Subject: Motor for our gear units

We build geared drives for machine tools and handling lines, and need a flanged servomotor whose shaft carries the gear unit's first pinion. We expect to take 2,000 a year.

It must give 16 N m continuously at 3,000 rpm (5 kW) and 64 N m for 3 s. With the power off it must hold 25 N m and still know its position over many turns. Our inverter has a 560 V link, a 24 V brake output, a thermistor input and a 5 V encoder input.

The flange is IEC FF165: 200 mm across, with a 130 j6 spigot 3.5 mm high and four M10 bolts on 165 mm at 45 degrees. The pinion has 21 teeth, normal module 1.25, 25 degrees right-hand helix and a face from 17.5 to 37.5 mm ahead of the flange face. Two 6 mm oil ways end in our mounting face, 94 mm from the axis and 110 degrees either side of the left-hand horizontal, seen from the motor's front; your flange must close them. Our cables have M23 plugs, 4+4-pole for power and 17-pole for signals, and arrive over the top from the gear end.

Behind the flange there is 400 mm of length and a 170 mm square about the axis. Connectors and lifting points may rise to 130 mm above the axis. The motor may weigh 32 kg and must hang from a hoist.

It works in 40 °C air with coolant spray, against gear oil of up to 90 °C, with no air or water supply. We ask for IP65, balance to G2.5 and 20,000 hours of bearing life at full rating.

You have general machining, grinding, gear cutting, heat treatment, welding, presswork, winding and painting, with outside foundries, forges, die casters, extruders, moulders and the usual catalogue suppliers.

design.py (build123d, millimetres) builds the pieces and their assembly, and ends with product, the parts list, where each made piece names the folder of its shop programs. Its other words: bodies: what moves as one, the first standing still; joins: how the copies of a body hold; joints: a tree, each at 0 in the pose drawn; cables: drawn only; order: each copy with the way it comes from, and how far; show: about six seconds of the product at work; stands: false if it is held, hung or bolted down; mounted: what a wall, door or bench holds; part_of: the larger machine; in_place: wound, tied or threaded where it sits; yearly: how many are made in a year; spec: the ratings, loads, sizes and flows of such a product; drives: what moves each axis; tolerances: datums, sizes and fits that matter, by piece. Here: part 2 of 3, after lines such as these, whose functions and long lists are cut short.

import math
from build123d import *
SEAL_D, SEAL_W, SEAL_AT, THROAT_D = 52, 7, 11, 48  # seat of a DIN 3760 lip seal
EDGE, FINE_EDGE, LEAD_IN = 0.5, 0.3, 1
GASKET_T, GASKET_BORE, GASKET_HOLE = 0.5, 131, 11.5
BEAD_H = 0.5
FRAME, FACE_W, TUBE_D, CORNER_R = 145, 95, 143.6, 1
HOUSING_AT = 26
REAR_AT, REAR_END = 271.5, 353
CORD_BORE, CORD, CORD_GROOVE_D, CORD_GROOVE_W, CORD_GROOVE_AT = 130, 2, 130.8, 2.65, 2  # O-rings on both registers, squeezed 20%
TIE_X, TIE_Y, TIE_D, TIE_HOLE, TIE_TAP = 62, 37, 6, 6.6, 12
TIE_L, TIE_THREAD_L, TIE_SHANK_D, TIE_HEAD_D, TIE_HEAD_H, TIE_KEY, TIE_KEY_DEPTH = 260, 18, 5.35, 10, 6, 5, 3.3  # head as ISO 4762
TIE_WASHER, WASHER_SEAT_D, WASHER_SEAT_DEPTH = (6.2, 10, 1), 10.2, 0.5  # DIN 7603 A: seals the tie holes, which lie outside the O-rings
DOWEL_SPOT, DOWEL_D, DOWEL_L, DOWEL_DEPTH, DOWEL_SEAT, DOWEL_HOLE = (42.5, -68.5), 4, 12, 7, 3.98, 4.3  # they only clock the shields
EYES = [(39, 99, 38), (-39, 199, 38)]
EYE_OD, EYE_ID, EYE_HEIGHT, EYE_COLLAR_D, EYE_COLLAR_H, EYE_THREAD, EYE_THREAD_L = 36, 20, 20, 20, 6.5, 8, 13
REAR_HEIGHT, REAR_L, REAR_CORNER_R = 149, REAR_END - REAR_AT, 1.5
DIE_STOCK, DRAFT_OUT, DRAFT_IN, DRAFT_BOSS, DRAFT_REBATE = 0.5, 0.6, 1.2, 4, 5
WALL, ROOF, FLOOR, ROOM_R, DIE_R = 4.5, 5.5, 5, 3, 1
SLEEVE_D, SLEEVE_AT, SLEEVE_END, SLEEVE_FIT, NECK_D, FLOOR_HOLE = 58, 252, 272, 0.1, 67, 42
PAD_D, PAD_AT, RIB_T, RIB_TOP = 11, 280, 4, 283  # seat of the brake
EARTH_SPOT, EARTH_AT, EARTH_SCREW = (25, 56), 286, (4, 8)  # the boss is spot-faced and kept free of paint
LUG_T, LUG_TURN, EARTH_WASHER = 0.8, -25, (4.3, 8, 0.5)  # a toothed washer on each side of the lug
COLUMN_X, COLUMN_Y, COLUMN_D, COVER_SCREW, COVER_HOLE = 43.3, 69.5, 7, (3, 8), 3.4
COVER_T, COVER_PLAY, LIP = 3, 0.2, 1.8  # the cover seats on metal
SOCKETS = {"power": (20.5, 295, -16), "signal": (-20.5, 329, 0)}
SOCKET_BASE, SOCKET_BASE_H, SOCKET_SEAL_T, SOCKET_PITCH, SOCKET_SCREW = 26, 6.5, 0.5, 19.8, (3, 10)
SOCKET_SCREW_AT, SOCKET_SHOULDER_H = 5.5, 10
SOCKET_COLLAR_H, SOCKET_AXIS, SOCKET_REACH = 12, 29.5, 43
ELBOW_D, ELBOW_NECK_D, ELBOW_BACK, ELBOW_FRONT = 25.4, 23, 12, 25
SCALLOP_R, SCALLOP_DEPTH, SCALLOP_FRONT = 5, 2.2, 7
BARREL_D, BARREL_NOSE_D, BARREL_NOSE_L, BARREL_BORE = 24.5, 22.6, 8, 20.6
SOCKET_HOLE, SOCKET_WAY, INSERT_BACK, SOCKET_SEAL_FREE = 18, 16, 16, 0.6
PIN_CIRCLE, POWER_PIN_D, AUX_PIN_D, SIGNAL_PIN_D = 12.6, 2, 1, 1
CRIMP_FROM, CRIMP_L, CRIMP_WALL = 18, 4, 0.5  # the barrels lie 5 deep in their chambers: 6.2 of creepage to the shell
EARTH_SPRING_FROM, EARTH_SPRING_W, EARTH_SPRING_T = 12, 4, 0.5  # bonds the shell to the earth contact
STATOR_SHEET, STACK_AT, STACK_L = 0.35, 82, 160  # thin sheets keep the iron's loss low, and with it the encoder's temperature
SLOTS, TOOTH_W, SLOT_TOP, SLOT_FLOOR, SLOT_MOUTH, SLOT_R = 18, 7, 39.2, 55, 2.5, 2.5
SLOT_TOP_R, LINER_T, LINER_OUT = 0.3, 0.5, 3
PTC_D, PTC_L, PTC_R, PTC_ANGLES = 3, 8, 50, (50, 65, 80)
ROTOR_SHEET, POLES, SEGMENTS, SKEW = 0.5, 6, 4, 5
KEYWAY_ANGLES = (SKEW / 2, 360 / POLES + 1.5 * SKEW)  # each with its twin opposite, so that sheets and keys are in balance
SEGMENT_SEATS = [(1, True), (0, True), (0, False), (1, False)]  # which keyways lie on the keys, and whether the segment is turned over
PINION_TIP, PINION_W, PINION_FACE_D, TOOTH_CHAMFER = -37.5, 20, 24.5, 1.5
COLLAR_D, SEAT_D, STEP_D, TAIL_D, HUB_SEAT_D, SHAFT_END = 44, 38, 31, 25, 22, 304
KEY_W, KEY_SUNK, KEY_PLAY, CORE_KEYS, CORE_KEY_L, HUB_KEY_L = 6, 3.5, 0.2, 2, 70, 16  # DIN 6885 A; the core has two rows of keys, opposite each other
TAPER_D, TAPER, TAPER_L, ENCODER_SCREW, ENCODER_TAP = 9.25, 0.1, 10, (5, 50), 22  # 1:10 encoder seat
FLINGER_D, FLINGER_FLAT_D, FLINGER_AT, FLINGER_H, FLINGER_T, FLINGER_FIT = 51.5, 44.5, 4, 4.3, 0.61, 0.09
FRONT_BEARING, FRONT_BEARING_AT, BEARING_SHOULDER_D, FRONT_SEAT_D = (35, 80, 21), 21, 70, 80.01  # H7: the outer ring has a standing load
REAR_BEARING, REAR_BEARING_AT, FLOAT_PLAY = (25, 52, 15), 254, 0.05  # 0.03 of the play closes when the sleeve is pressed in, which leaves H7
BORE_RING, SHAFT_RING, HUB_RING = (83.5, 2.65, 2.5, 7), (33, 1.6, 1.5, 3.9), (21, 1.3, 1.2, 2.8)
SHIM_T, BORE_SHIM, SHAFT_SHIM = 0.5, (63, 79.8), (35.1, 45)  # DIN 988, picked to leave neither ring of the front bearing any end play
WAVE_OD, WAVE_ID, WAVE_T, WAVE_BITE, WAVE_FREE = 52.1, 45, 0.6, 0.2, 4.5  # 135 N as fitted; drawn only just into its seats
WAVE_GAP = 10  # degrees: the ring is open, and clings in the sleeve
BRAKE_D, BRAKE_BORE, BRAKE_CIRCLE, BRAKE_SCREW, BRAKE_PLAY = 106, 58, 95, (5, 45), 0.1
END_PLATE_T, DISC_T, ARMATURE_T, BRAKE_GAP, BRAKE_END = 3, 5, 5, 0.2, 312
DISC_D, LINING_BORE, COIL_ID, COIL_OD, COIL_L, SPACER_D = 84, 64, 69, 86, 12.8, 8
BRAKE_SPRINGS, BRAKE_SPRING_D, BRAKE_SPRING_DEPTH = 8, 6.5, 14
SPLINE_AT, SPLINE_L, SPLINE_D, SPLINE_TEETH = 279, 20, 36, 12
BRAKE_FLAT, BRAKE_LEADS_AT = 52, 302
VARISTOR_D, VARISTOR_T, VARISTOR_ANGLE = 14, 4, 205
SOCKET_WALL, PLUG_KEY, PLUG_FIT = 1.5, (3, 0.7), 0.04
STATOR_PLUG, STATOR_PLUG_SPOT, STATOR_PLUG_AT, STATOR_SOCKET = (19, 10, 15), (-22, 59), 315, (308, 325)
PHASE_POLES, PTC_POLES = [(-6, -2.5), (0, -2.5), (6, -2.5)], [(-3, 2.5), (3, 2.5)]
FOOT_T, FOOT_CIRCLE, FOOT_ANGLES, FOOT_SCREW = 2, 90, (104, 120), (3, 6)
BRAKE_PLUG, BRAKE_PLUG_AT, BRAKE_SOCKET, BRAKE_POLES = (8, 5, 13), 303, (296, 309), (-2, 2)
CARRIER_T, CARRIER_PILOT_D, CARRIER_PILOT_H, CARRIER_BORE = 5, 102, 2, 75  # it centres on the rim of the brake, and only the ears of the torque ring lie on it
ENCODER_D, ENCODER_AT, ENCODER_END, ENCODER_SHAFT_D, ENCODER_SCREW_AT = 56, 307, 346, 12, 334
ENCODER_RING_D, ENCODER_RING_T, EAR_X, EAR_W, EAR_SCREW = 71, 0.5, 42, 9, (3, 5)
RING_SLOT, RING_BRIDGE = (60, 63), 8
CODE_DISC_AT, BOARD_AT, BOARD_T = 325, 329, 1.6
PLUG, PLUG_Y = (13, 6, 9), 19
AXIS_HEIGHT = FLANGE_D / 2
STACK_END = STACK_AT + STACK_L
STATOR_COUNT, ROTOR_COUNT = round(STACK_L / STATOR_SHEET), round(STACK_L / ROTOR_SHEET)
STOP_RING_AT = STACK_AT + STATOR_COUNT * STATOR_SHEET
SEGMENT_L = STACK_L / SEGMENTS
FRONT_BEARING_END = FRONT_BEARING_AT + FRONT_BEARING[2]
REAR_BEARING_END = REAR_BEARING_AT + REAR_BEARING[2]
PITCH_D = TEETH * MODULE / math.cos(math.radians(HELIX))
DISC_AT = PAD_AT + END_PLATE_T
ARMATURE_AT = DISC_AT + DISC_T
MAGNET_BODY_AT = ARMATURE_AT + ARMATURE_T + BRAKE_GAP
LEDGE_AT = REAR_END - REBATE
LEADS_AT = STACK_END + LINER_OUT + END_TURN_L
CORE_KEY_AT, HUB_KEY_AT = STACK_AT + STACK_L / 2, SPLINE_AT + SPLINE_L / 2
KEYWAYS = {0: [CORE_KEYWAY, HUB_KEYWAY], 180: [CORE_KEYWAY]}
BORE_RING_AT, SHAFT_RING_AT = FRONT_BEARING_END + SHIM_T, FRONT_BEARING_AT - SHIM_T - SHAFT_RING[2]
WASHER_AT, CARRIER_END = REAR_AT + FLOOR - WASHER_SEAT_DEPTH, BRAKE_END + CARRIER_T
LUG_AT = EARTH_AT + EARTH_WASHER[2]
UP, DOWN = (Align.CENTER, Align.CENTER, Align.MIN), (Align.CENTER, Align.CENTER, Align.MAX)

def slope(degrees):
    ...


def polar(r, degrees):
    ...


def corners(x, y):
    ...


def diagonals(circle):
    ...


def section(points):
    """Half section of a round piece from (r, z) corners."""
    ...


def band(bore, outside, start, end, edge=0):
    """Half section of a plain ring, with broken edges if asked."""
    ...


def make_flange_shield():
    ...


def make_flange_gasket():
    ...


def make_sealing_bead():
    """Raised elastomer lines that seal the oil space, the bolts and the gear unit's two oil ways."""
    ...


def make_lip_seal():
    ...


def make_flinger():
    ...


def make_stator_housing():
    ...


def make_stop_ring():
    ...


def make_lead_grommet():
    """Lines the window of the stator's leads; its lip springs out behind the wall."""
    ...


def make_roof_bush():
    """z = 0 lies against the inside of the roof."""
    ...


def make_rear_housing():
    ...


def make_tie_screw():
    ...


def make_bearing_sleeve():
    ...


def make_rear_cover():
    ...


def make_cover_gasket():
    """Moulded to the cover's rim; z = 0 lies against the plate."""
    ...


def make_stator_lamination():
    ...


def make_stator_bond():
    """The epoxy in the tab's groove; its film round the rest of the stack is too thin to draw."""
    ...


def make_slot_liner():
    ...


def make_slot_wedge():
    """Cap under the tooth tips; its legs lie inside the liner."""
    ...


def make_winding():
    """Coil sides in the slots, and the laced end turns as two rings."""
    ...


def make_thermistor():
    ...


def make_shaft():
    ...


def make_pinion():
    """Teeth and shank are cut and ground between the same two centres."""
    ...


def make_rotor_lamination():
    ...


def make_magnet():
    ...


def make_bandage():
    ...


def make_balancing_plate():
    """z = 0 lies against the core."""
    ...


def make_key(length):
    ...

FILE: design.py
# ---------------------------------------------------------------- bearings, rings and standard parts

def raceway(bore, outside):
    """Radius of the balls' circle, and of a ball."""
    return (bore + outside) / 4, (outside - bore) * 0.15


def make_inner_ring(bore, outside, width):
    middle, ball = raceway(bore, outside)
    with BuildPart() as ring:
        revolve(band(bore, 2 * middle - 1.2 * ball, 0, width, 0.6), Axis.Z)
        with Locations((0, 0, width / 2)):
            Torus(middle, ball + 0.02, mode=Mode.SUBTRACT)
    return ring.part


def make_outer_ring(bore, outside, width):
    """With both shields, and its row of balls as one ring."""
    middle, ball = raceway(bore, outside)
    with BuildPart() as ring:
        revolve(band(2 * middle + 1.2 * ball, outside, 0, width, 0.6), Axis.Z)
        with Locations((0, 0, width / 2)):
            Torus(middle, ball)
        for z in (0.6, width - 1.1):
            revolve(band(2 * middle - 1.2 * ball + 0.6, 2 * middle + 1.2 * ball + 1, z, z + 0.5), Axis.Z)
    return ring.part


def make_circlip(groove_d, groove_w, t, height, in_bore=False):
    way = -1 if in_bore else 1
    middle, lug = groove_d / 2 + way * height / 2, groove_d / 2 + way * height * 0.75
    spread = math.degrees(height / middle)
    with BuildPart() as clip:
        revolve(Rot(0, 0, spread) * band(2 * middle - height, 2 * middle + height, 0, t), Axis.Z, 360 - 2 * spread)
        with Locations(polar(lug, spread), polar(lug, -spread)):
            Cylinder(height * 0.65, t, align=UP)
            Hole(height / 4)
    return clip.part


def make_wave_spring():
    rise = SLEEVE_END - REAR_BEARING_END + 2 * WAVE_BITE - WAVE_T
    with BuildPart() as spring:
        for start, end in ((WAVE_GAP // 2, 180), (180, 360 - WAVE_GAP // 2)):
            edges = [Edge.make_spline([(*polar(d / 2, a), rise * (1 - math.cos(math.radians(4 * a))) / 2) for a in range(start, end + 1, 5)]) for d in (WAVE_ID, WAVE_OD)]
            extrude(Face.make_surface_from_curves(*edges), WAVE_T, dir=(0, 0, 1))
    return spring.part


def make_o_ring(bore):
    with BuildPart() as ring:
        Torus((bore + CORD) / 2, CORD / 2)
    return ring.part


def make_dowel(d, length):
    with BuildPart() as pin:
        Cylinder(d / 2, length, align=UP)
        chamfer(pin.edges().filter_by(GeomType.CIRCLE), d / 10)
    return pin.part


def make_washer(bore, outside, t):
    with BuildPart() as washer:
        revolve(band(bore, outside, 0, t), Axis.Z)
    return washer.part


def make_cap_screw(d, length):
    """ISO 4762."""
    head, key = {3: (5.5, 2.5), 4: (7, 3), 5: (8.5, 4)}[d]
    tip = min(0.12 * d, 0.6)
    with BuildPart() as screw:
        revolve(section([(0, -length), (d / 2 - tip, -length), (d / 2, tip - length), (d / 2, 0), (head / 2, 0), (head / 2, 0.9 * d), (head / 2 - 0.1 * d, d), (0, d)]), Axis.Z)
        with BuildSketch(Plane.XY.offset(d)):
            RegularPolygon(key / 2, 6, major_radius=False)
        extrude(amount=-0.55 * d, mode=Mode.SUBTRACT)
    return screw.part


def make_button_screw(d, length):
    """ISO 7380."""
    head, height = 0.95 * d, 0.55 * d
    with BuildPart() as screw:
        revolve(section([(0, -length), (0.38 * d, -length), (d / 2, 0.12 * d - length), (d / 2, 0), (head, 0), (head, 0.15 * height), (0.91 * head, 0.4 * height),
                         (0.4 * head, height), (0, height)]), Axis.Z)
        with BuildSketch(Plane.XY.offset(height)):
            RegularPolygon(d / 3, 6, major_radius=False)
        extrude(amount=-0.35 * d, mode=Mode.SUBTRACT)
    return screw.part


def make_eye_bolt():
    r = EYE_COLLAR_D / 2
    with BuildPart() as eye:
        revolve(section([(0, -EYE_THREAD_L), (EYE_THREAD / 2 - 0.8, -EYE_THREAD_L), (EYE_THREAD / 2, 0.8 - EYE_THREAD_L), (EYE_THREAD / 2, 0), (r, 0),
                         (r - 0.3, EYE_COLLAR_H, 1), (r / 3, EYE_HEIGHT - EYE_ID / 2 - 0.5), (0, EYE_HEIGHT - EYE_ID / 2 - 0.5)]), Axis.Z)
        with Locations((0, 0, EYE_HEIGHT)):
            Torus((EYE_OD + EYE_ID) / 4, (EYE_OD - EYE_ID) / 4, rotation=(0, 90, 0))
    return eye.part


# ---------------------------------------------------------------- brake and encoder

def spline_outline(play=0.0):
    with BuildSketch() as spline:
        Circle(SPLINE_D / 2 + play)
        with PolarLocations(SPLINE_D / 2, SPLINE_TEETH):
            Rectangle(4 + 2 * play, 4.5 + 2 * play)
    return spline.sketch


def spring_spots():
    return [polar(BRAKE_CIRCLE / 2, (k + 0.5) * 360 / BRAKE_SPRINGS) for k in range(BRAKE_SPRINGS)]


def make_brake_end_plate():
    """With the four spacers that guide the armature."""
    with BuildPart() as plate:
        revolve(band(BRAKE_BORE - 8, BRAKE_D, 0, END_PLATE_T, EDGE), Axis.Z)
        with Locations(*diagonals(BRAKE_CIRCLE)):
            Cylinder(SPACER_D / 2, MAGNET_BODY_AT - PAD_AT, align=UP)
            Hole((BRAKE_SCREW[0] + 0.5) / 2)
    return plate.part


def make_brake_disc():
    with BuildPart() as disc:
        Cylinder(DISC_D / 2, DISC_T, align=UP)
        extrude(spline_outline(0.03), DISC_T, mode=Mode.SUBTRACT)
        for z in (0, DISC_T - 1):  # the linings stand proud of the carrier
            revolve(band(0, LINING_BORE, z, z + 1), Axis.Z, mode=Mode.SUBTRACT)
    return disc.part


def make_brake_hub():
    with BuildPart() as hub:
        extrude(spline_outline(), SPLINE_L)
        revolve(band(HUB_SEAT_D, SPLINE_D + 4.5, 0, SPLINE_L, 0.6), Axis.Z, mode=Mode.INTERSECT)
        Box(HUB_SEAT_D / 2 + KEY_W - KEY_SUNK + 0.3, KEY_W + 0.02, SPLINE_L, align=(Align.MIN, Align.CENTER, Align.MIN), mode=Mode.SUBTRACT)
    return hub.part


def make_brake_armature():
    with BuildPart() as armature:
        revolve(band(BRAKE_BORE - 4, BRAKE_D - 1, 0, ARMATURE_T), Axis.Z)
        with Locations(*diagonals(BRAKE_CIRCLE)):
            Hole(SPACER_D / 2 + 0.05)
    return armature.part


def make_brake_magnet():
    length = BRAKE_END - MAGNET_BODY_AT
    with BuildPart() as body:
        revolve(band(BRAKE_BORE, BRAKE_D, 0, length, EDGE), Axis.Z)
        revolve(band(COIL_ID, COIL_OD, 0, COIL_L + 0.5), Axis.Z, mode=Mode.SUBTRACT)
        revolve(band(CARRIER_PILOT_D, BRAKE_D + 1, length - CARRIER_PILOT_H - 0.3, length), Axis.Z, mode=Mode.SUBTRACT)
        with Locations(*diagonals(BRAKE_CIRCLE)):
            Hole((BRAKE_SCREW[0] + 0.5) / 2)
        with Locations(*spring_spots()):
            Cylinder(BRAKE_SPRING_D / 2 + 0.2, BRAKE_SPRING_DEPTH, align=UP, mode=Mode.SUBTRACT)
        with Locations((1 - COIL_OD / 2, 0, BRAKE_LEADS_AT - MAGNET_BODY_AT)):  # way of the coil's leads
            Box(BRAKE_D / 4, 6, 3, align=(Align.MAX, Align.CENTER, Align.CENTER), mode=Mode.SUBTRACT)
        with PolarLocations(BRAKE_FLAT, 2, 180, VARISTOR_ANGLE - 180, endpoint=True):  # flats for the socket and the varistor
            Box(2, BRAKE_D, length, align=(Align.MIN, Align.CENTER, Align.MIN), mode=Mode.SUBTRACT)
    return body.part


def make_brake_coil():
    with BuildPart() as coil:
        revolve(band(COIL_ID + 0.1, COIL_OD - 0.1, 0.5, COIL_L + 0.5, EDGE), Axis.Z)
    return coil.part


def make_brake_spring():
    with BuildPart() as spring:
        revolve(band(BRAKE_SPRING_D - 2.8, BRAKE_SPRING_D, 0, BRAKE_SPRING_DEPTH + BRAKE_GAP), Axis.Z)
    return spring.part


def make_varistor():
    with BuildPart() as varistor:
        Cylinder(VARISTOR_D / 2, VARISTOR_T, align=UP)
        fillet(varistor.edges().filter_by(GeomType.CIRCLE), 1.2)
    return varistor.part


def plug_outline(width, height):
    """Section of a plug; the key on its upper side lets it in one way only."""
    with BuildSketch() as plug:
        RectangleRounded(width, height, 1)
        with Locations((0, height / 2)):
            Rectangle(PLUG_KEY[0], 2 * PLUG_KEY[1])
    return plug.sketch


def make_plug(width, height, length):
    with BuildPart() as plug:
        extrude(plug_outline(width + PLUG_FIT, height + PLUG_FIT), length)
    return plug.part


def plug_socket(plug, start, mouth):
    """z = 0 where the plug's nose stops."""
    width, height, _ = plug
    with BuildPart() as body:
        with Locations((0, 0, start)):
            Box(width + 2 * SOCKET_WALL, height + 2 * SOCKET_WALL, mouth - start, align=UP)
        extrude(plug_outline(width, height), mouth, mode=Mode.SUBTRACT)
        chamfer(body.faces().sort_by(Axis.Z)[-1].inner_wires()[0].edges(), 0.3)
    return body.part


def make_brake_socket():
    with BuildPart() as body:
        add(plug_socket(BRAKE_PLUG, *[z - BRAKE_PLUG_AT for z in BRAKE_SOCKET]))
    return body.part


def foot_spots():
    return [polar(FOOT_CIRCLE / 2, angle) for angle in FOOT_ANGLES]


def make_stator_socket():
    """With the foot that screws onto the encoder carrier."""
    spots = [(x - STATOR_PLUG_SPOT[0], y - STATOR_PLUG_SPOT[1]) for x, y in foot_spots()]
    with BuildPart() as body:
        add(plug_socket(STATOR_PLUG, *[z - STATOR_PLUG_AT for z in STATOR_SOCKET]))
        with BuildSketch(Plane.XY.offset(CARRIER_END - STATOR_PLUG_AT)) as foot:
            with Locations(*spots, *[(x, -STATOR_PLUG[1] / 2 - SOCKET_WALL) for x in (-STATOR_PLUG[0] / 4, STATOR_PLUG[0] / 3)]):
                Circle(FOOT_SCREW[0] + 1)
            make_hull(foot.edges())
            with Locations((0, -STATOR_PLUG[1] / 2 - SOCKET_WALL / 2)):
                Rectangle(2 * STATOR_PLUG[0], STATOR_PLUG[1], align=(Align.CENTER, Align.MIN), mode=Mode.SUBTRACT)
            with Locations(*spots):
                Circle(FOOT_SCREW[0] / 2 + 0.2, mode=Mode.SUBTRACT)
        extrude(amount=FOOT_T)
    return body.part


def make_encoder_carrier():
    """z = 0 lies on the brake."""
    bore, rim, pilot, lip = CARRIER_BORE / 2, BRAKE_D / 2, (CARRIER_PILOT_D + BRAKE_PLAY) / 2, -CARRIER_PILOT_H
    with BuildPart() as carrier:
        revolve(section([(bore, EDGE), (bore + EDGE, 0), (pilot, 0), (pilot, lip + EDGE), (pilot + EDGE, lip), (rim - EDGE, lip), (rim, lip + EDGE),
                         (rim, CARRIER_T - EDGE), (rim - EDGE, CARRIER_T), (bore + EDGE, CARRIER_T), (bore, CARRIER_T - EDGE)]), Axis.Z)
        with Locations(*diagonals(BRAKE_CIRCLE)):
            Hole((BRAKE_SCREW[0] + 0.5) / 2)
        with Locations((EAR_X, 0), (-EAR_X, 0), *foot_spots()):
            Hole(EAR_SCREW[0] / 2)
    return carrier.part


def make_encoder_body():
    r, bore, end = ENCODER_D / 2, ENCODER_SHAFT_D / 2 + 0.03, BOARD_AT - ENCODER_AT
    floor = CODE_DISC_AT - ENCODER_AT - 2
    with BuildPart() as body:
        revolve(section([(bore, 0), (r - 1, 0), (r, 1), (r, end), (r - 3, end), (r - 3, floor), (bore, floor)]), Axis.Z)
    return body.part


def make_encoder_ring():
    """Thin torque support: four free arcs between bridges and ears are stiff against turning, and give 0.5 either way along the shaft."""
    with BuildPart() as ring:
        with BuildSketch():
            Circle(ENCODER_RING_D / 2)
            SlotCenterToCenter(2 * EAR_X, EAR_W)
            Circle(RING_SLOT[1] / 2, mode=Mode.SUBTRACT)
            Circle(RING_SLOT[0] / 2)
            Rectangle(RING_BRIDGE, RING_SLOT[1] + 1)
            Circle(ENCODER_D / 2, mode=Mode.SUBTRACT)
            with Locations((EAR_X, 0), (-EAR_X, 0)):
                Circle(EAR_SCREW[0] / 2 + 0.2, mode=Mode.SUBTRACT)
        extrude(amount=ENCODER_RING_T)
        revolve(band(ENCODER_D, ENCODER_D + 2 * ENCODER_RING_T, 0, 4), Axis.Z)
    return ring.part


def make_encoder_shaft():
    """Hollow shaft with taper stub and code disc; z = 0 at the taper's gauge line."""
    r, cone, stub, bore = ENCODER_SHAFT_D / 2, TAPER_D / 2, TAPER_L - 1, ENCODER_SCREW[0] / 2 + 0.15
    disc, end = CODE_DISC_AT - SHAFT_END, ENCODER_SCREW_AT - SHAFT_END
    with BuildPart() as shaft:
        revolve(section([(bore, -stub), (cone - stub * TAPER / 2, -stub), (cone + TAPER, 2), (r, 2), (r, disc), (21, disc), (21, disc + 1), (r, disc + 1), (r, end), (bore, end)]), Axis.Z)
    return shaft.part


def make_encoder_board():
    """Scanning board with its keyed 12-pin header."""
    with BuildPart() as board:
        revolve(band(ENCODER_SHAFT_D + 2, ENCODER_D - 3, 0, BOARD_T), Axis.Z)
        with Locations((0, PLUG_Y, BOARD_T)):
            Box(PLUG[0] + 2, PLUG[1] + 2, 4, align=UP)
            Box(PLUG[0], PLUG[1], 4, align=UP, mode=Mode.SUBTRACT)
        with Locations((0, PLUG_Y - PLUG[1] / 2, BOARD_T)):
            Box(3.2, 3, 4, align=UP, mode=Mode.SUBTRACT)
        with Locations(*[(*polar(17, a), BOARD_T) for a in (190, 270, 350)]):
            Box(8, 8, 1.5, align=UP)
    return board.part


def make_encoder_cap():
    r, end = ENCODER_D / 2, ENCODER_END - BOARD_AT
    with BuildPart() as cap:
        revolve(section([(r - 1.5, 0), (r, 0), (r, end, 2), (5.5, end), (5.5, end - 1.5), (r - 1.5, end - 1.5)]), Axis.Z)
        with Locations((0, PLUG_Y - PLUG[1] / 2 - 2, BOARD_T + 2)):
            Box(PLUG[0] + 3, r, end, align=(Align.CENTER, Align.MIN, Align.MIN), mode=Mode.SUBTRACT)
    return cap.part


def make_encoder_plug():
    with BuildPart() as plug:
        Box(PLUG[0] + PLUG_FIT, *PLUG[1:], align=UP)
        with Locations((0, -PLUG[1] / 2, 0)):
            Box(3, 2, PLUG[2], align=UP)
    return plug.part


def make_earth_lug():
    with BuildPart() as lug:
        with BuildSketch():
            Circle(4)
            Rectangle(8, 4, align=(Align.MAX, Align.CENTER))
            Circle(EARTH_SCREW[0] / 2 + 0.15, mode=Mode.SUBTRACT)
        extrude(amount=LUG_T)
        with Locations(Location((-9, 0, 2.2), (0, 90, 0))):
            Cylinder(2.1, 7)
    return lug.part


# ---------------------------------------------------------------- receptacles: z up from the roof, mouth toward -y

MOUTH = Plane((0, -SOCKET_REACH, SOCKET_AXIS), x_dir=(-1, 0, 0), z_dir=(0, 1, 0))
POWER_PINS = [(0, 0), *[polar(PIN_CIRCLE / 2, a) for a in (180, 120, 240)]]
AUX_PINS = [polar(PIN_CIRCLE / 2, a) for a in (-60, -20, 20, 60)]
SIGNAL_PINS = [(0, 0), *[polar(3.4, 72 * k + 90) for k in range(5)], *[polar(6.6, 360 / 11 * k + 90) for k in range(11)]]
INSERT_L = SOCKET_REACH - INSERT_BACK


def make_socket_seal():
    with BuildPart() as seal:
        with BuildSketch():
            RectangleRounded(SOCKET_BASE, SOCKET_BASE, 1)
            Circle(SOCKET_HOLE / 2, mode=Mode.SUBTRACT)
            with GridLocations(SOCKET_PITCH, SOCKET_PITCH, 2, 2):
                Circle(SOCKET_SCREW[0] / 2 + 0.15, mode=Mode.SUBTRACT)
        extrude(amount=SOCKET_SEAL_FREE)
    return seal.part


def make_socket_base():
    """Square flange whose top falls away to the corners, under a round collar."""
    r, corner = SOCKET_BASE / 2 - 0.1, SOCKET_BASE / math.sqrt(2)
    with BuildPart() as base:
        with BuildSketch(Plane.XY.offset(SOCKET_SEAL_T)):
            RectangleRounded(SOCKET_BASE, SOCKET_BASE, 1)
        extrude(amount=SOCKET_COLLAR_H)
        revolve(section([(0, 0), (corner, 0), (corner, SOCKET_BASE_H), (r + 3, SOCKET_BASE_H + EDGE), (r, SOCKET_SHOULDER_H), (r, SOCKET_COLLAR_H, 1.3), (0, SOCKET_COLLAR_H)]),
                Axis.Z, mode=Mode.INTERSECT)
        Hole(SOCKET_HOLE / 2)
        with Locations((0, 0, SOCKET_COLLAR_H)), GridLocations(SOCKET_PITCH, SOCKET_PITCH, 2, 2):
            CounterBoreHole(SOCKET_SCREW[0] / 2 + 0.15, 2.9, SOCKET_COLLAR_H - SOCKET_SCREW_AT)
    return base.part


def make_socket_elbow():
    r, front, back = ELBOW_D / 2, SOCKET_REACH - ELBOW_FRONT, SOCKET_REACH + ELBOW_BACK
    with BuildPart() as elbow:
        revolve(MOUTH * section([(0, front), (r, front), (r + 0.4, front + 0.5), (r + 0.4, front + 2.5), (r - 0.4, front + 2.8), (r - 0.4, front + 3.3), (r, front + 3.5),
                                 (r, back, 1.5), (0, back)]), Axis(MOUTH.origin, MOUTH.z_dir))
        with BuildSketch(MOUTH.offset(front + 3.5)):  # flat crown
            with Locations((0, r + 0.1)):
                Trapezoid(1.4 * r, 0.35 * r, 50, align=(Align.CENTER, Align.MAX))
        extrude(amount=back - front - 5)
        with BuildSketch():  # rounded back
            Rectangle(2 * ELBOW_D, ELBOW_D, align=(Align.CENTER, Align.MIN))
            Circle(r + 0.1, mode=Mode.SUBTRACT)
        extrude(amount=2 * SOCKET_AXIS, mode=Mode.SUBTRACT)
        with Locations(*[(side * (r + SCALLOP_R - SCALLOP_DEPTH), -SCALLOP_FRONT, SOCKET_AXIS) for side in (-1, 1)]):  # finger scallops
            Cylinder(SCALLOP_R, ELBOW_D, mode=Mode.SUBTRACT)
        with Locations((-r - 2, -15, SOCKET_AXIS), (r + 2, -15, SOCKET_AXIS)):  # spanner flats
            Box(5.4, 12, ELBOW_D, mode=Mode.SUBTRACT)
        revolve(section([(0, SOCKET_COLLAR_H - 6), (SOCKET_HOLE / 2, SOCKET_COLLAR_H - 6), (SOCKET_HOLE / 2, SOCKET_COLLAR_H), (ELBOW_NECK_D / 2, SOCKET_COLLAR_H),
                         (ELBOW_NECK_D / 2 - 0.3, SOCKET_AXIS), (0, SOCKET_AXIS)]), Axis.Z)
        Cylinder(SOCKET_WAY / 2, SOCKET_AXIS, align=UP, mode=Mode.SUBTRACT)
        revolve(MOUTH * section([(0, front), (BARREL_BORE / 2, front), (BARREL_BORE / 2, INSERT_L), (SOCKET_HOLE / 2, INSERT_L), (SOCKET_HOLE / 2, back - 5), (0, back - 5)]),
                Axis(MOUTH.origin, MOUTH.z_dir), mode=Mode.SUBTRACT)
    return elbow.part


def make_socket_barrel():
    """Coupling sleeve for an M23 x 1 plug; z = 0 at the mouth."""
    nose, r, end = BARREL_NOSE_D / 2, BARREL_D / 2, SOCKET_REACH - ELBOW_FRONT
    with BuildPart() as barrel:
        revolve(section([(BARREL_BORE / 2, 0), (nose - 0.3, 0), (nose, 0.3), (nose, BARREL_NOSE_L), (r, BARREL_NOSE_L + 1), (r, end), (BARREL_BORE / 2, end)]), Axis.Z)
    return barrel.part


def insert_body(pins):
    """Contact carrier with a keyed shroud round its pins, and a chamber for each crimp barrel."""
    r, wall = BARREL_BORE / 2, 1
    with BuildPart() as insert:
        revolve(section([(0, 9), (r - wall, 9), (r - wall, 0.5), (r, 0.5), (r, INSERT_L), (0, INSERT_L)]), Axis.Z)
        with Locations((0, r - wall, 2)):
            Box(2, 1.4, 7, align=UP)
        for d, spots in pins:
            with Locations(*[(x, y, INSERT_L) for x, y in spots]):
                CounterBoreHole(d / 2, d / 2 + CRIMP_WALL + 0.05, INSERT_L - CRIMP_FROM)
    return insert.part


def make_earth_spring():
    with BuildPart() as spring:
        with Locations((POWER_PIN_D / 2, 0, EARTH_SPRING_FROM)):
            Box((BARREL_BORE - POWER_PIN_D) / 2, EARTH_SPRING_T, EARTH_SPRING_W, align=(Align.MIN, Align.CENTER, Align.MIN))
    return spring.part


def make_power_insert():
    with BuildPart() as insert:
        add(insert_body([(POWER_PIN_D, POWER_PINS), (AUX_PIN_D, AUX_PINS)]))
        with Locations((0, 0, EARTH_SPRING_FROM)):
            Box(BARREL_BORE, EARTH_SPRING_T, EARTH_SPRING_W, align=(Align.MIN, Align.CENTER, Align.MIN), mode=Mode.SUBTRACT)
    return insert.part


def make_signal_insert():
    """At 5 V its barrels may stand in one open well."""
    with BuildPart() as insert:
        add(insert_body([(SIGNAL_PIN_D, SIGNAL_PINS)]))
        revolve(band(0, SOCKET_HOLE - 1, CRIMP_FROM + 1, INSERT_L), Axis.Z, mode=Mode.SUBTRACT)
    return insert.part


def make_contact(d):
    """Pin with a round nose and a crimp barrel; z = 0 at the receptacle's mouth."""
    r, end = d / 2, CRIMP_FROM + CRIMP_L
    with BuildPart() as pin:
        revolve(section([(0, 2), (r, 2, d / 3), (r, CRIMP_FROM), (r + CRIMP_WALL, CRIMP_FROM), (r + CRIMP_WALL, end), (0, end)]), Axis.Z)
    return pin.part


# ---------------------------------------------------------------- places

MOTOR = Location(Plane((0, 0, AXIS_HEIGHT), x_dir=(-1, 0, 0), z_dir=(0, 1, 0)))
FRONT, REAR, ABOVE, BELOW = [0, -1, 0], [0, 1, 0], [0, 0, 1], [0, 0, -1]


def at(z, x=0.0, y=0.0, turn=0.0):
    """A place on the motor: station z, x to the left and y up."""
    return MOTOR * Location((x, y, z), (0, 0, turn))


def socket(name, swivelled=True):
    side, station, swivel = SOCKETS[name]
    return Location((side, station, AXIS_HEIGHT + REAR_HEIGHT / 2), (0, 0, swivel * swivelled))


def under_roof(name):
    return socket(name, False) * Pos(0, 0, (SOCKETS[name][1] - REAR_AT - FLOOR) * slope(DRAFT_IN) - ROOF)


def mouth(name, x=0.0, y=0.0):
    return socket(name) * Location(MOUTH) * Pos(x, y, 0)


def rotor_sheet_place(k):
    keyway, turned_over = SEGMENT_SEATS[int(k * ROTOR_SHEET // SEGMENT_L)]
    return at(STACK_AT + (k + turned_over) * ROTOR_SHEET) * Rot(180 * turned_over, 0, 0) * Rot(0, 0, -KEYWAY_ANGLES[keyway])


def key_place(d, z, side=0):
    return at(z, turn=side) * Location((d / 2 - KEY_SUNK, 0, 0), (0, 90, 0))


LUG_PLACE = at(LUG_AT, *EARTH_SPOT, LUG_TURN)
STATOR_PLUG_PLACE = at(STATOR_PLUG_AT, *STATOR_PLUG_SPOT)
BRAKE_PLUG_PLACE = at(BRAKE_PLUG_AT, -BRAKE_FLAT - SOCKET_WALL - BRAKE_PLUG[1] / 2, turn=90)


if __name__ == "__main__":
    stator_sheet, rotor_sheet, magnet = make_stator_lamination(), make_rotor_lamination(), make_magnet()
    liner, wedge, thermistor, plate = make_slot_liner(), make_slot_wedge(), make_thermistor(), make_balancing_plate()

    o_ring, dowel, eye, brake_spring = make_o_ring(CORD_BORE), make_dowel(DOWEL_D, DOWEL_L), make_eye_bolt(), make_brake_spring()
    tie_screw, brake_screw, ear_screw = make_tie_screw(), make_cap_screw(*BRAKE_SCREW), make_cap_screw(*EAR_SCREW)
    socket_screw, cover_screw = make_button_screw(*SOCKET_SCREW), make_button_screw(*COVER_SCREW)
    foot_screw, earth_washer = make_cap_screw(*FOOT_SCREW), make_washer(*EARTH_WASHER)
    seal, base, elbow, barrel = make_socket_seal(), make_socket_base(), make_socket_elbow(), make_socket_barrel()
    power_pin, small_pin = make_contact(POWER_PIN_D), make_contact(AUX_PIN_D)
    core_key, tie_washer, bush = make_key(CORE_KEY_L), make_washer(*TIE_WASHER), make_roof_bush()
    cord_at = CORD_GROOVE_AT + CORD_GROOVE_W / 2
    assembly = Compound(children=[
        at(0) * make_flange_shield(),  # Flange shield-1
        at(-GASKET_T) * make_flange_gasket(),  # Flange gasket-1
        at(-GASKET_T - BEAD_H) * make_sealing_bead(),  # Sealing bead-1
        at(SEAL_AT) * make_lip_seal(),  # Lip seal-1
        at(FRONT_BEARING_AT) * make_outer_ring(*FRONT_BEARING),  # Front bearing outer ring-1
        at(FRONT_BEARING_AT) * make_inner_ring(*FRONT_BEARING),  # Front bearing inner ring-1
        at(FRONT_BEARING_END) * make_washer(*BORE_SHIM, SHIM_T),  # Bore shim-1
        at(BORE_RING_AT) * make_circlip(*BORE_RING, in_bore=True),  # Bore circlip-1
        at(FRONT_BEARING_AT - SHIM_T) * make_washer(*SHAFT_SHIM, SHIM_T),  # Shaft shim-1
        at(SHAFT_RING_AT) * make_circlip(*SHAFT_RING),  # Shaft circlip-1
        *[at(z) * o_ring for z in (HOUSING_AT + cord_at, REAR_AT - cord_at)],  # O-ring
        *[at(z - DOWEL_L / 2, *DOWEL_SPOT) * dowel for z in (HOUSING_AT, REAR_AT)],  # Dowel
        at(HOUSING_AT) * make_stator_housing(),  # Stator housing-1
        *[Location((side, z, AXIS_HEIGHT + FRAME / 2), (0, 0, turn)) * eye for side, z, turn in EYES],  # Eye bolt
        *[at(STACK_AT + k * STATOR_SHEET) * stator_sheet for k in range(STATOR_COUNT)],  # Stator lamination
        at(STACK_AT) * make_stator_bond(),  # Stator bond-1
        at(STOP_RING_AT) * make_stop_ring(),  # Stop ring-1
        *[at(STACK_AT - LINER_OUT, turn=k * 360 / SLOTS) * liner for k in range(SLOTS)],  # Slot liner
        *[at(STACK_AT - LINER_OUT, turn=k * 360 / SLOTS) * wedge for k in range(SLOTS)],  # Slot wedge
        at(STACK_AT - LINER_OUT) * make_winding(),  # Winding-1
        *[at(LEADS_AT, *polar(PTC_R, angle)) * thermistor for angle in PTC_ANGLES],  # Thermistor
        at(0) * make_shaft(),  # Shaft-1
        at(PINION_TIP) * make_pinion(),  # Pinion-1
        at(FLINGER_AT) * make_flinger(),  # Flinger-1
        *[key_place(SEAT_D, CORE_KEY_AT + (k - (CORE_KEYS - 1) / 2) * CORE_KEY_L, side) * core_key for side in KEYWAYS for k in range(CORE_KEYS)],  # Core key
        *[place * plate for place in (at(STACK_AT) * Rot(180, 0, 0), at(STACK_END))],  # Balancing plate
        *[rotor_sheet_place(k) * rotor_sheet for k in range(ROTOR_COUNT)],  # Rotor lamination
        *[at(STACK_AT + s * SEGMENT_L, turn=k * 360 / POLES + ((SEGMENTS - 1) / 2 - s) * SKEW) * magnet for s in range(SEGMENTS) for k in range(POLES)],  # Magnet
        at(STACK_AT) * make_bandage(),  # Bandage-1
        at(REAR_BEARING_AT) * make_outer_ring(*REAR_BEARING),  # Rear bearing outer ring-1
        at(REAR_BEARING_AT) * make_inner_ring(*REAR_BEARING),  # Rear bearing inner ring-1
        at(REAR_BEARING_END - WAVE_BITE) * make_wave_spring(),  # Wave spring-1
        at(SLEEVE_AT) * make_bearing_sleeve(),  # Bearing sleeve-1
        at(REAR_AT) * make_rear_housing(),  # Rear housing-1
        at(REAR_AT) * make_lead_grommet(),  # Lead grommet-1
        *[under_roof(name) * bush for name in SOCKETS],  # Roof bush
        *[at(WASHER_AT, x, y) * tie_washer for x, y in corners(TIE_X, TIE_Y)],  # Sealing washer
        *[at(WASHER_AT + TIE_WASHER[2], x, y) * tie_screw for x, y in corners(TIE_X, TIE_Y)],  # Tie screw
        key_place(HUB_SEAT_D, HUB_KEY_AT) * make_key(HUB_KEY_L),  # Hub key-1
        at(SPLINE_AT) * make_brake_hub(),  # Brake hub-1
        at(DISC_AT) * make_brake_disc(),  # Brake disc-1
        at(PAD_AT) * make_brake_end_plate(),  # Brake end plate-1
        at(ARMATURE_AT) * make_brake_armature(),  # Brake armature-1
        at(MAGNET_BODY_AT) * make_brake_magnet(),  # Brake magnet-1
        at(MAGNET_BODY_AT) * make_brake_coil(),  # Brake coil-1
        *[at(MAGNET_BODY_AT - BRAKE_GAP, x, y) * brake_spring for x, y in spring_spots()],  # Brake spring
        at(SPLINE_AT + SPLINE_L, turn=180) * make_circlip(*HUB_RING),  # Hub circlip-1
        at(BRAKE_LEADS_AT, turn=VARISTOR_ANGLE) * Location((BRAKE_FLAT, 0, 0), (0, 90, 0)) * make_varistor(),  # Varistor-1
        BRAKE_PLUG_PLACE * make_brake_socket(),  # Brake socket-1
        BRAKE_PLUG_PLACE * make_plug(*BRAKE_PLUG),  # Brake plug-1
        at(BRAKE_END) * make_encoder_carrier(),  # Encoder carrier-1
        *[at(CARRIER_END, x, y) * brake_screw for x, y in diagonals(BRAKE_CIRCLE)],  # Brake screw
        STATOR_PLUG_PLACE * make_stator_socket(),  # Stator socket-1
        *[at(CARRIER_END + FOOT_T, x, y) * foot_screw for x, y in foot_spots()],  # Foot screw
        STATOR_PLUG_PLACE * make_plug(*STATOR_PLUG),  # Stator plug-1
        at(ENCODER_AT) * make_encoder_body(),  # Encoder body-1
        at(CARRIER_END) * make_encoder_ring(),  # Encoder ring-1
        *[at(CARRIER_END + ENCODER_RING_T, x) * ear_screw for x in (EAR_X, -EAR_X)],  # Ring screw
        at(SHAFT_END) * make_encoder_shaft(),  # Encoder shaft-1
        at(BOARD_AT) * make_encoder_board(),  # Encoder board-1
        at(BOARD_AT) * make_encoder_cap(),  # Encoder cap-1
        at(ENCODER_SCREW_AT) * make_cap_screw(*ENCODER_SCREW),  # Encoder screw-1
        at(BOARD_AT + BOARD_T, 0, PLUG_Y) * make_encoder_plug(),  # Encoder plug-1
        LUG_PLACE * make_earth_lug(),  # Earth lug-1
        *[at(z, *EARTH_SPOT) * earth_washer for z in (EARTH_AT, LUG_AT + LUG_T)],  # Earth washer
        at(LUG_AT + LUG_T + EARTH_WASHER[2], *EARTH_SPOT) * make_cap_screw(*EARTH_SCREW),  # Earth screw-1
        *[socket(name, False) * seal for name in SOCKETS],  # Socket seal
        *[socket(name, False) * base for name in SOCKETS],  # Socket base
        *[socket(name, False) * Pos(x, y, SOCKET_SCREW_AT) * socket_screw for name in SOCKETS for x, y in corners(SOCKET_PITCH / 2, SOCKET_PITCH / 2)],  # Socket screw
        *[socket(name) * elbow for name in SOCKETS],  # Socket elbow
        *[mouth(name) * barrel for name in SOCKETS],  # Socket barrel
        mouth("power") * make_power_insert(),  # Power insert-1
        mouth("power") * make_earth_spring(),  # Earth spring-1
        mouth("signal") * make_signal_insert(),  # Signal insert-1
        *[mouth("power", x, y) * power_pin for x, y in POWER_PINS],  # Power contact
        *[mouth(name, x, y) * small_pin for name, spots in (("power", AUX_PINS), ("signal", SIGNAL_PINS)) for x, y in spots],  # Signal contact
        at(LEDGE_AT) * make_cover_gasket(),  # Cover gasket-1
        at(LEDGE_AT) * make_rear_cover(),  # Rear cover-1
        *[at(LEDGE_AT + COVER_T, x, y) * cover_screw for x, y in corners(COLUMN_X, COLUMN_Y)],  # Cover screw
    ])


# ---------------------------------------------------------------- product

def copies(name, count, first=1):
    return [f"{name}-{k}" for k in range(first, first + count)]


def put(names, way, travel):
    return {"put": [names] if isinstance(names, str) else names, "from": way, "travel": travel}


def point(place, x=0.0, y=0.0, z=0.0):
    return [round(v, 2) for v in (place * Pos(x, y, z)).position]


def node(place, spot, way):
    """A cable's point and direction, given in the coordinates of a place."""
    return ["frame", point(place, *spot), [round(v, 3) for v in Vector(way).normalized().transform(Plane(place).reverse_transform, is_direction=True)]]


def cable(d, colour, *nodes):
    return {"d": d, "finish": f"{colour} plastic", "through": list(nodes)}


def into_socket(name, pin, radius=8):
    """Up through the receptacle's neck, round its elbow, and along a chamber into the contact's crimp barrel."""
    x, y, z = -0.85 * pin[0], 0.6 * pin[1], SOCKET_AXIS + pin[1]
    return [node(socket(name), (x, y, -ROOF), (0, 0, 1)), node(socket(name), (x, y, z - radius), (0, 0, 1)), node(socket(name), (-pin[0], y - radius, z), (0, -1, 0)),
            node(mouth(name, *pin), (0, 0, CRIMP_FROM + CRIMP_L), (0, 0, -1))]


def on_end_turns(angle, r=PTC_R, lift=0.6):
    return node(at(LEADS_AT, turn=angle), (r, 0, lift), (0, 1, 0))


def to_stator_plug(x, start, pole, reach, radius):
    """From start through the window, over the brake, and in a bow that reaches behind the plug into its pole."""
    lane = STATOR_PLUG_SPOT[1] + PHASE_POLES[0][1] - 1
    end, y, back = STATOR_PLUG_SPOT[0] + pole[0], STATOR_PLUG_SPOT[1] + pole[1], STATOR_PLUG_AT + STATOR_PLUG[2]
    way = [((x, lane, start), (0, 0, 1)), ((x, lane, PAD_AT + 15), (0, 0, 1)), ((x, y, back + reach - radius), (0, 0, 1)), ((x - radius, y, back + reach), (-1, 0, 0)),
           ((end + radius, y, back + reach), (-1, 0, 0)), ((end, y, back + reach - radius), (0, 0, -1)), ((end, y, back), (0, 0, -1))]
    return [node(MOTOR, *step) for step in way]


def from_stator_socket(pole):
    return node(STATOR_PLUG_PLACE, (*pole, STATOR_SOCKET[0] - STATOR_PLUG_AT), (0, 0, -1))


def from_brake_plug(x):
    """Out of the plug's back, round in a bow, and up the brake's side to the roof."""
    r, back = BRAKE_D / 2 + 6 + x / 2, BRAKE_PLUG_AT + BRAKE_PLUG[2]
    way = [(171, back + 7 - x / 2, (0, -1, 0)), (158, back - 2, (0, -1, -1.3)), (140, BRAKE_SOCKET[0] + 2, (0, -1, -0.5)), (124, BRAKE_SOCKET[0] - 4, (0, -1, 0))]
    return [node(BRAKE_PLUG_PLACE, (x, 0, BRAKE_PLUG[2]), (0, 0, 1)), *[node(at(z, turn=angle), (r, 0, 0), heading) for angle, z, heading in way]]


def bought(name, finish, material, grams=None, **more):
    return {"bought": name, "finish": finish, "material": material, **({"grams": grams} if grams else {}), **more}


def fit(nominal, drawn, z, limits):
    """A round seat at z, held to limits over its nominal size."""
    return {"at": [drawn / 2, 0, z], "size": [round(nominal + limit - drawn, 3) for limit in limits]}


BRAKE = "spring-applied holding brake 28 N m, 24 V 22 W"
ENCODER = "multi-turn absolute encoder 56 mm, 5 V, for 120 C, 1:10 taper shaft, torque ring"
FRONT_BEARING_NAME = "ball bearing 6307-2Z/C3, 35 x 80 x 21, polyurea grease for 160 C"  # 27,000 hours at rated torque and speed
REAR_BEARING_NAME = "ball bearing 6205-2Z/C3, 25 x 52 x 15, polyurea grease for 160 C"
POWER_INSERT = "M23 power insert with earth spring, 4 + 4 poles, 630 V 30 A"
STATOR_SHEETS, ROTOR_SHEETS, MAGNETS = copies("Stator lamination", STATOR_COUNT), copies("Rotor lamination", ROTOR_COUNT), copies("Magnet", POLES * SEGMENTS)
LINERS, WEDGES, PER_SEGMENT = copies("Slot liner", SLOTS), copies("Slot wedge", SLOTS), ROTOR_COUNT // SEGMENTS
PACKS = [(ROTOR_SHEETS[s * PER_SEGMENT:(s + 1) * PER_SEGMENT], MAGNETS[s * POLES:(s + 1) * POLES]) for s in range(SEGMENTS)]
CORE_KEY_COPIES = copies("Core key", len(KEYWAYS) * CORE_KEYS)
BRAKE_PARTS = ["Brake end plate-1", "Brake disc-1", "Brake hub-1", "Brake armature-1", "Brake magnet-1", "Brake coil-1", "Brake socket-1", *copies("Brake spring", BRAKE_SPRINGS)]
ENCODER_PARTS = ["Encoder body-1", "Encoder ring-1", "Encoder shaft-1", "Encoder board-1", "Encoder cap-1"]
CONTACTS = {"Power insert-1": copies("Power contact", len(POWER_PINS)) + copies("Signal contact", len(AUX_PINS)),
            "Signal insert-1": copies("Signal contact", len(SIGNAL_PINS), len(AUX_PINS) + 1)}
FACING = {name: [round(v, 4) for v in (*polar(1, swivel - 90), 0)] for name, (_, _, swivel) in SOCKETS.items()}
PHASE_COLOURS, BRAKE_COLOURS = ("black", "blue", "red"), ("red", "blue")
RATED_TORQUE, PEAK_TORQUE, RPM = 16, 64, 3000
TOOTH_FORCE = round(2000 * PEAK_TORQUE / PITCH_D, -1)

product = {
    "name": "Flanged servomotor with pinion shaft",
    "yearly": 2000,
    "pieces": {
        "Flange shield": {"folder": "flange_shield", "material": "cast iron", "finish": "#262628 paint",
                          "threads": [{"male": False, "d": TIE_D, "pitch": 1, "from": [x, y, HOUSING_AT], "to": [x, y, HOUSING_AT - TIE_TAP]} for x, y in corners(TIE_X, TIE_Y)]},
        "Flange gasket": {"folder": "flange_gasket", "material": "cork", "finish": "cork"},
        "Sealing bead": {"folder": "sealing_bead", "material": "silicone", "finish": "#2a8fc4 plastic"},
        "Stator housing": {"folder": "stator_housing", "material": "aluminium 6063-T6", "finish": "#262628 paint"},
        "Stop ring": {"folder": "stop_ring", "material": "aluminium 6061-T6", "finish": "aluminium"},
        "Rear housing": {"folder": "rear_housing", "material": "aluminium A380", "finish": "#262628 paint"},
        "Bearing sleeve": {"folder": "bearing_sleeve", "material": "steel C45", "finish": "steel"},
        "Lead grommet": {"folder": "lead_grommet", "material": "silicone", "finish": "#b5482f plastic"},
        "Roof bush": {"folder": "roof_bush", "material": "silicone", "finish": "#b5482f plastic"},
        "Rear cover": {"folder": "rear_cover", "material": "aluminium A380", "finish": "#262628 paint"},
        "Cover gasket": {"folder": "cover_gasket", "material": "silicone", "finish": "black rubber"},
        "Stator lamination": {"folder": "stator_lamination", "material": "electrical steel M270-35A", "finish": "steel"},
        "Slot liner": {"folder": "slot_liner", "material": "PPSU", "finish": "#efe6cf plastic"},
        "Slot wedge": {"folder": "slot_wedge", "material": "PPSU", "finish": "#efe6cf plastic"},
        "Shaft": {"folder": "shaft", "material": "steel C45", "finish": "steel"},
        "Pinion": {"folder": "pinion", "material": "case-hardening steel 16MnCr5", "finish": "steel"},
        "Flinger": {"folder": "flinger", "material": "steel DC01", "finish": "brass"},  # yellow-passivated zinc
        "Rotor lamination": {"folder": "rotor_lamination", "material": "electrical steel M400-50A", "finish": "steel"},
        "Balancing plate": {"folder": "balancing_plate", "material": "aluminium 6061-T6", "finish": "aluminium"},
        "Encoder carrier": {"folder": "encoder_carrier", "material": "aluminium 6061-T6", "finish": "aluminium"},
        "Tie screw": {"folder": "tie_screw", "material": "bolt steel 23MnB4", "finish": "blackened steel",
                      "threads": [{"male": True, "d": TIE_D, "pitch": 1, "from": [0, 0, -TIE_L], "to": [0, 0, TIE_THREAD_L - TIE_L]}]},
        "Winding": bought("enamelled copper wire 3 x 1.0, class 180, wound as a three-phase motor winding 400 V 12 A", "copper", "copper", 2300),
        "Stator bond": bought("heat-curing epoxy resin, for 180 C", "#3a3a3a plastic", "resin", 1),
        "Thermistor": bought("PTC thermistor 150 C, DIN 44082", "#b03020 plastic", "ceramic", 0.2),
        "Magnet": bought("NdFeB arc magnet N38UH, R33 x 4 x 40", "nickel", "NdFeB", 36),
        "Bandage": bought("glass-fibre banding tape with epoxy resin", "#d9d2a8 plastic", "glass fibre", 28),
        "Front bearing outer ring": bought(FRONT_BEARING_NAME, "steel", "bearing steel 100Cr6", 330),
        "Front bearing inner ring": bought(FRONT_BEARING_NAME, "steel", "bearing steel 100Cr6", 135),
        "Rear bearing outer ring": bought(REAR_BEARING_NAME, "steel", "bearing steel 100Cr6", 92),
        "Rear bearing inner ring": bought(REAR_BEARING_NAME, "steel", "bearing steel 100Cr6", 38),
        "Bore shim": bought("shim ring DIN 988 63 x 80 x 0.5", "steel", "steel"),
        "Shaft shim": bought("shim ring DIN 988 35 x 45 x 0.5", "steel", "steel"),
        "Bore circlip": bought("circlip DIN 472 80 x 2.5", "blackened steel", "spring steel", flexible=True),
        "Shaft circlip": bought("circlip DIN 471 35 x 1.5", "blackened steel", "spring steel", flexible=True),
        "Hub circlip": bought("circlip DIN 471 22 x 1.2", "blackened steel", "spring steel", flexible=True),
        "Wave spring": bought(f"open wave spring washer for a bore of {REAR_BEARING[1]}, {WAVE_T} thick, {WAVE_FREE} high when free", "blackened steel", "spring steel", flexible=True),
        "Lip seal": bought("radial shaft seal DIN 3760 A 35 x 52 x 7, FKM", "#4a2c20 plastic", "rubber FKM", 12),
        "O-ring": bought(f"ORING {CORD_BORE}x{CORD}", "black rubber", "rubber FKM"),
        "Core key": bought(f"parallel key DIN 6885 A 6 x 6 x {CORE_KEY_L}", "steel", "steel C45"),
        "Hub key": bought(f"parallel key DIN 6885 A 6 x 6 x {HUB_KEY_L}", "steel", "steel C45"),
        "Dowel": {"bought": f"ISO2338 {DOWEL_D}x{DOWEL_L}"},
        "Sealing washer": bought("sealing ring DIN 7603 A 6 x 10 x 1", "copper", "copper"),
        "Earth washer": bought("serrated lock washer DIN 6798 A 4.3", "zinc steel", "spring steel"),  # its teeth pressed flat
        # The earth screw goes in dry; all others with thread-locking sealant, which also closes the threads through the roof.
        "Brake screw": {"bought": "ISO4762 M%dx%d" % BRAKE_SCREW},
        "Encoder screw": {"bought": "ISO4762 M%dx%d" % ENCODER_SCREW},
        "Ring screw": {"bought": "ISO4762 M%dx%d" % EAR_SCREW},
        "Foot screw": {"bought": "ISO4762 M%dx%d" % FOOT_SCREW},
        "Earth screw": {"bought": "ISO4762 M%dx%d" % EARTH_SCREW},
        "Socket screw": {"bought": "ISO7380 M%dx%d" % SOCKET_SCREW, "finish": "blackened steel"},
        "Cover screw": {"bought": "ISO7380 M%dx%d" % COVER_SCREW, "finish": "blackened steel"},
        "Eye bolt": bought("eye bolt DIN 580 M8", "#262628 paint", "steel C15", 55,
                           threads=[{"male": True, "d": EYE_THREAD, "pitch": 1.25, "from": [0, 0, 0], "to": [0, 0, -EYE_THREAD_L]}]),
        "Brake end plate": bought(BRAKE, "zinc steel", "steel", 165),
        "Brake disc": bought(BRAKE, "#5a4636 plastic", "friction lining on aluminium", 45),
        "Brake hub": bought(BRAKE, "blackened steel", "steel", 115),
        "Brake armature": bought(BRAKE, "steel", "steel", 240),
        "Brake magnet": bought(BRAKE, "zinc steel", "steel", 620),
        "Brake coil": bought(BRAKE, "copper", "copper", 150),
        "Brake socket": bought(BRAKE, "#e8e4d8 plastic", "PA6-GF30 V0", 2),
        "Brake spring": bought(BRAKE, "blackened steel", "spring steel", 2),
        "Varistor": bought("high-temperature disc varistor 14 mm, 38 V DC, for 150 C", "#2a5fb0 plastic", "zinc oxide", 2),
        "Encoder body": bought(ENCODER, "aluminium", "aluminium", 130),
        "Encoder ring": bought(ENCODER, "steel", "stainless spring steel 301", 7),
        "Encoder shaft": bought(ENCODER, "steel", "steel", 28),
        "Encoder board": bought(ENCODER, "#1f6b3a plastic", "FR4", 12),
        "Encoder cap": bought(ENCODER, "aluminium", "aluminium", 20),
        "Encoder plug": bought("keyed 12-pin board plug, 1 A", "#e8e4d8 plastic", "PBT-GF30 V0", 1),
        "Brake plug": bought("keyed 2-pole latching plug, 60 V 5 A", "#e8e4d8 plastic", "PA6-GF30 V0", 1),
        "Stator plug": bought("keyed latching plug, 3 power poles 630 V 40 A and 2 signal poles", "#e8e4d8 plastic", "PBT-GF30 V0", 7),
        "Stator socket": bought("keyed socket with mounting foot, 3 power poles 630 V 40 A and 2 signal poles", "#e8e4d8 plastic", "PBT-GF30 V0", 9),
        "Earth lug": bought("ring terminal M4 for 2.5 mm2", "tin", "copper", 1),
        "Socket seal": bought("flat seal for an M23 receptacle flange", "black rubber", "rubber FKM", 0.4),
        "Socket base": bought(f"M23 receptacle flange {SOCKET_BASE} x {SOCKET_BASE} with swivel seat", "#262628 paint", "zinc", 25),
        "Socket elbow": bought("M23 angled receptacle housing", "#262628 paint", "zinc", 62),
        "Socket barrel": bought("M23 angled receptacle housing", "nickel", "brass", 18),
        "Power insert": bought(POWER_INSERT, "#6e1f28 plastic", "PA6-GF30 V0", 8),
        "Earth spring": bought(POWER_INSERT, "tin", "phosphor bronze", 0.2),
        "Signal insert": bought("M23 signal insert, 17 poles, 125 V 3.6 A", "#d9d6bd plastic", "PBT-GF30 V0", 8),
        "Power contact": bought("crimp pin contact 2 mm, 30 A", "gold", "brass C360"),
        "Signal contact": bought("crimp pin contact 1 mm, 7 A", "gold", "brass C360"),
    },
    "bodies": {
        "frame": ["Flange shield-1"],
        "rotor": ["Shaft-1", "Pinion-1", "Flinger-1", *CORE_KEY_COPIES, *copies("Balancing plate", 2), *ROTOR_SHEETS, *MAGNETS, "Bandage-1",
                  "Front bearing inner ring-1", "Rear bearing inner ring-1", "Shaft shim-1", "Shaft circlip-1", "Hub key-1", "Brake hub-1", "Brake disc-1", "Hub circlip-1",
                  "Encoder shaft-1", "Encoder screw-1"],
    },
    "joins": [
        ["Flange gasket-1", "Flange shield-1", "glue"], ["Sealing bead-1", "Flange gasket-1", "overmould"], ["Lip seal-1", "Flange shield-1", "press"],
        ["Bore circlip-1", "Flange shield-1", "snap"], ["Shaft circlip-1", "Shaft-1", "snap"], ["Hub circlip-1", "Shaft-1", "snap"],
        *[[dowel, "Stator housing-1", "press"] for dowel in copies("Dowel", 2)], ["Bearing sleeve-1", "Rear housing-1", "press"],
        ["Lead grommet-1", "Rear housing-1", "snap"], *[[bush, "Rear housing-1", "press"] for bush in copies("Roof bush", 2)],
        ["Cover gasket-1", "Rear cover-1", "press"], ["Wave spring-1", "Bearing sleeve-1", "press"],
        # the sheets' bonding varnish makes one pack of the stator, and one of each rotor segment
        *[[a, b, "glue"] for a, b in zip(STATOR_SHEETS, STATOR_SHEETS[1:])],
        *[[a, b, "glue"] for sheets, _ in PACKS for a, b in zip(sheets, sheets[1:])],
        *[[sheet, "Stator housing-1", "press"] for sheet in STATOR_SHEETS],  # the housing is shrunk on
        ["Stop ring-1", "Stator housing-1", "press"], ["Stator bond-1", "Stator housing-1", "glue"],
        ["Stator bond-1", STATOR_SHEETS[STATOR_COUNT // 2], "glue"],
        *[[sheets[0], "Shaft-1", "glue"] for sheets, _ in PACKS],  # retaining compound takes up the keys' play
        *[[liner, STATOR_SHEETS[0], "glue"] for liner in LINERS],
        *[[magnet, sheets[PER_SEGMENT // 2], "glue"] for sheets, magnets in PACKS for magnet in magnets],
        ["Bandage-1", "Magnet-1", "glue"],
        *[[part, "Winding-1", "glue"] for part in LINERS + WEDGES + copies("Thermistor", len(PTC_ANGLES))],  # impregnating resin
        ["Pinion-1", "Shaft-1", "press"], ["Flinger-1", "Shaft-1", "press"],
        *[[part, "Shaft-1", "press"] for part in ("Balancing plate-1", "Balancing plate-2", "Front bearing inner ring-1", "Rear bearing inner ring-1")],
        ["Varistor-1", "Brake magnet-1", "glue"], ["Encoder plug-1", "Encoder board-1", "press"],
        ["Stator plug-1", "Stator socket-1", "press"], ["Brake plug-1", "Brake socket-1", "press"],
        *[[f"Socket elbow-{k}", f"Socket base-{k}", "press"] for k in (1, 2)],
        ["Power insert-1", "Socket barrel-1", "press"], ["Signal insert-1", "Socket barrel-2", "press"],
        *[[pin, insert, "press"] for insert, pins in CONTACTS.items() for pin in pins],
    ],
    "joints": [{"name": "rotor", "type": "hinge", "on": "frame", "moves": "rotor", "at": point(at(FRONT_BEARING_AT)), "axis": REAR}],
    "drives": [{"joint": "rotor", "by": ["Winding-1", "Magnet-1"], "rated": RATED_TORQUE, "peak": PEAK_TORQUE, "speed": RPM * 6, "brake": True}],
    # Rails, all from the inverter in its cabinet, which also holds the fuses and the stop circuit (it brakes the rotor, drops the brake and removes torque):
    #   U, V, W: 400 V from a 560 V link; 9.5 A rated, 12 A at stall, 38 A at peak torque, which the inverter allows for 3 s
    #     power receptacle's 2 mm contacts (30 A without a break; the peak warms them by about 10 K), 2.5 mm2 leads through the stator's plug to the winding
    #   earth: middle contact of the power receptacle, with a spring to its shell and a 2.5 mm2 lead to the lug on the rear housing
    #   brake: 24 V, 0.9 A from the inverter's brake output; two 1 mm contacts, 0.5 mm2 leads through the brake's plug to the coil, varistor across its socket
    #   thermistors: 2.5 V from the inverter's PTC input; two 1 mm contacts, through the stator's plug to three beads in series
    #   encoder: 5 V, 0.15 A, with clock, data and sine tracks; signal receptacle, screened 12-core cable to the board's plug
    "cables": [
        *[cable(2.6, colour, *to_stator_plug(x, LEADS_AT, pole, reach, 8)) for colour, x, pole, reach in zip(PHASE_COLOURS, (7, 4, 1), PHASE_POLES, (15, 12, 9))],
        *[cable(2.6, colour, from_stator_socket(pole), *into_socket("power", pin)) for colour, pole, pin in zip(PHASE_COLOURS, PHASE_POLES, POWER_PINS[1:])],
        cable(2.6, "#9acd32", node(LUG_PLACE, (-12.5, 0, 2.2), (-1, 0, 0)), node(MOTOR, (-11, 60, LUG_AT + 5), (-1, 0, 0.3)), *into_socket("power", POWER_PINS[0])),
        *[cable(1.4, colour, node(MOTOR, (-COIL_OD / 2, x, BRAKE_LEADS_AT), (-1, 0, 0)), node(MOTOR, (-BRAKE_FLAT, x, BRAKE_LEADS_AT), (-1, 0, 0))) for colour, x in zip(BRAKE_COLOURS, BRAKE_POLES)],
        *[cable(1.4, colour, *from_brake_plug(x), *into_socket("power", pin)) for colour, x, pin in zip(BRAKE_COLOURS, BRAKE_POLES, AUX_PINS[:2])],
        *[cable(1, colour, node(at(BRAKE_LEADS_AT, turn=VARISTOR_ANGLE), (BRAKE_FLAT + VARISTOR_T / 2, 0.5 - VARISTOR_D / 2, z), (0, -1, 0)),
                node(BRAKE_PLUG_PLACE, (-BRAKE_PLUG[0] / 2 - SOCKET_WALL, 0, z - 3), (1, 0, 0))) for colour, z in zip(BRAKE_COLOURS, BRAKE_POLES)],
        *[cable(1, "white", on_end_turns(a), on_end_turns(b)) for a, b in zip(PTC_ANGLES, PTC_ANGLES[1:])],
        cable(1, "white", on_end_turns(PTC_ANGLES[0]), on_end_turns(PTC_ANGLES[-1], PTC_R - 2, 1), *to_stator_plug(-4, REAR_AT, PTC_POLES[1], 7, 4)),
        cable(1, "white", on_end_turns(PTC_ANGLES[-1]), *to_stator_plug(-2, REAR_AT, PTC_POLES[0], 10, 4)),
        *[cable(1, "white", from_stator_socket(pole), *into_socket("power", pin)) for pole, pin in zip(PTC_POLES, AUX_PINS[2:])],
        cable(4.5, "grey", node(MOTOR, (0, PLUG_Y + PLUG[1] / 2, BOARD_AT + BOARD_T + PLUG[2] - 2.4), (0, 1, 0)), *into_socket("signal", (0, 0), 14)),
    ],
    "order": [
        {"group": "flange", "steps": [
            {"put": ["Flange shield-1"]}, put(["Front bearing outer ring-1", "Front bearing inner ring-1"], REAR, 30),
            put("Bore shim-1", REAR, 15), put("Bore circlip-1", REAR, 15), put("O-ring-1", REAR, 25)]},
        *[{"group": f"segment {k}", "steps": [{"put": sheets[:1]}, *[put(sheet, REAR, 10) for sheet in sheets[1:]], put(magnets, REAR, SEGMENT_L + 5)]}
          for k, (sheets, magnets) in enumerate(PACKS, 1)],
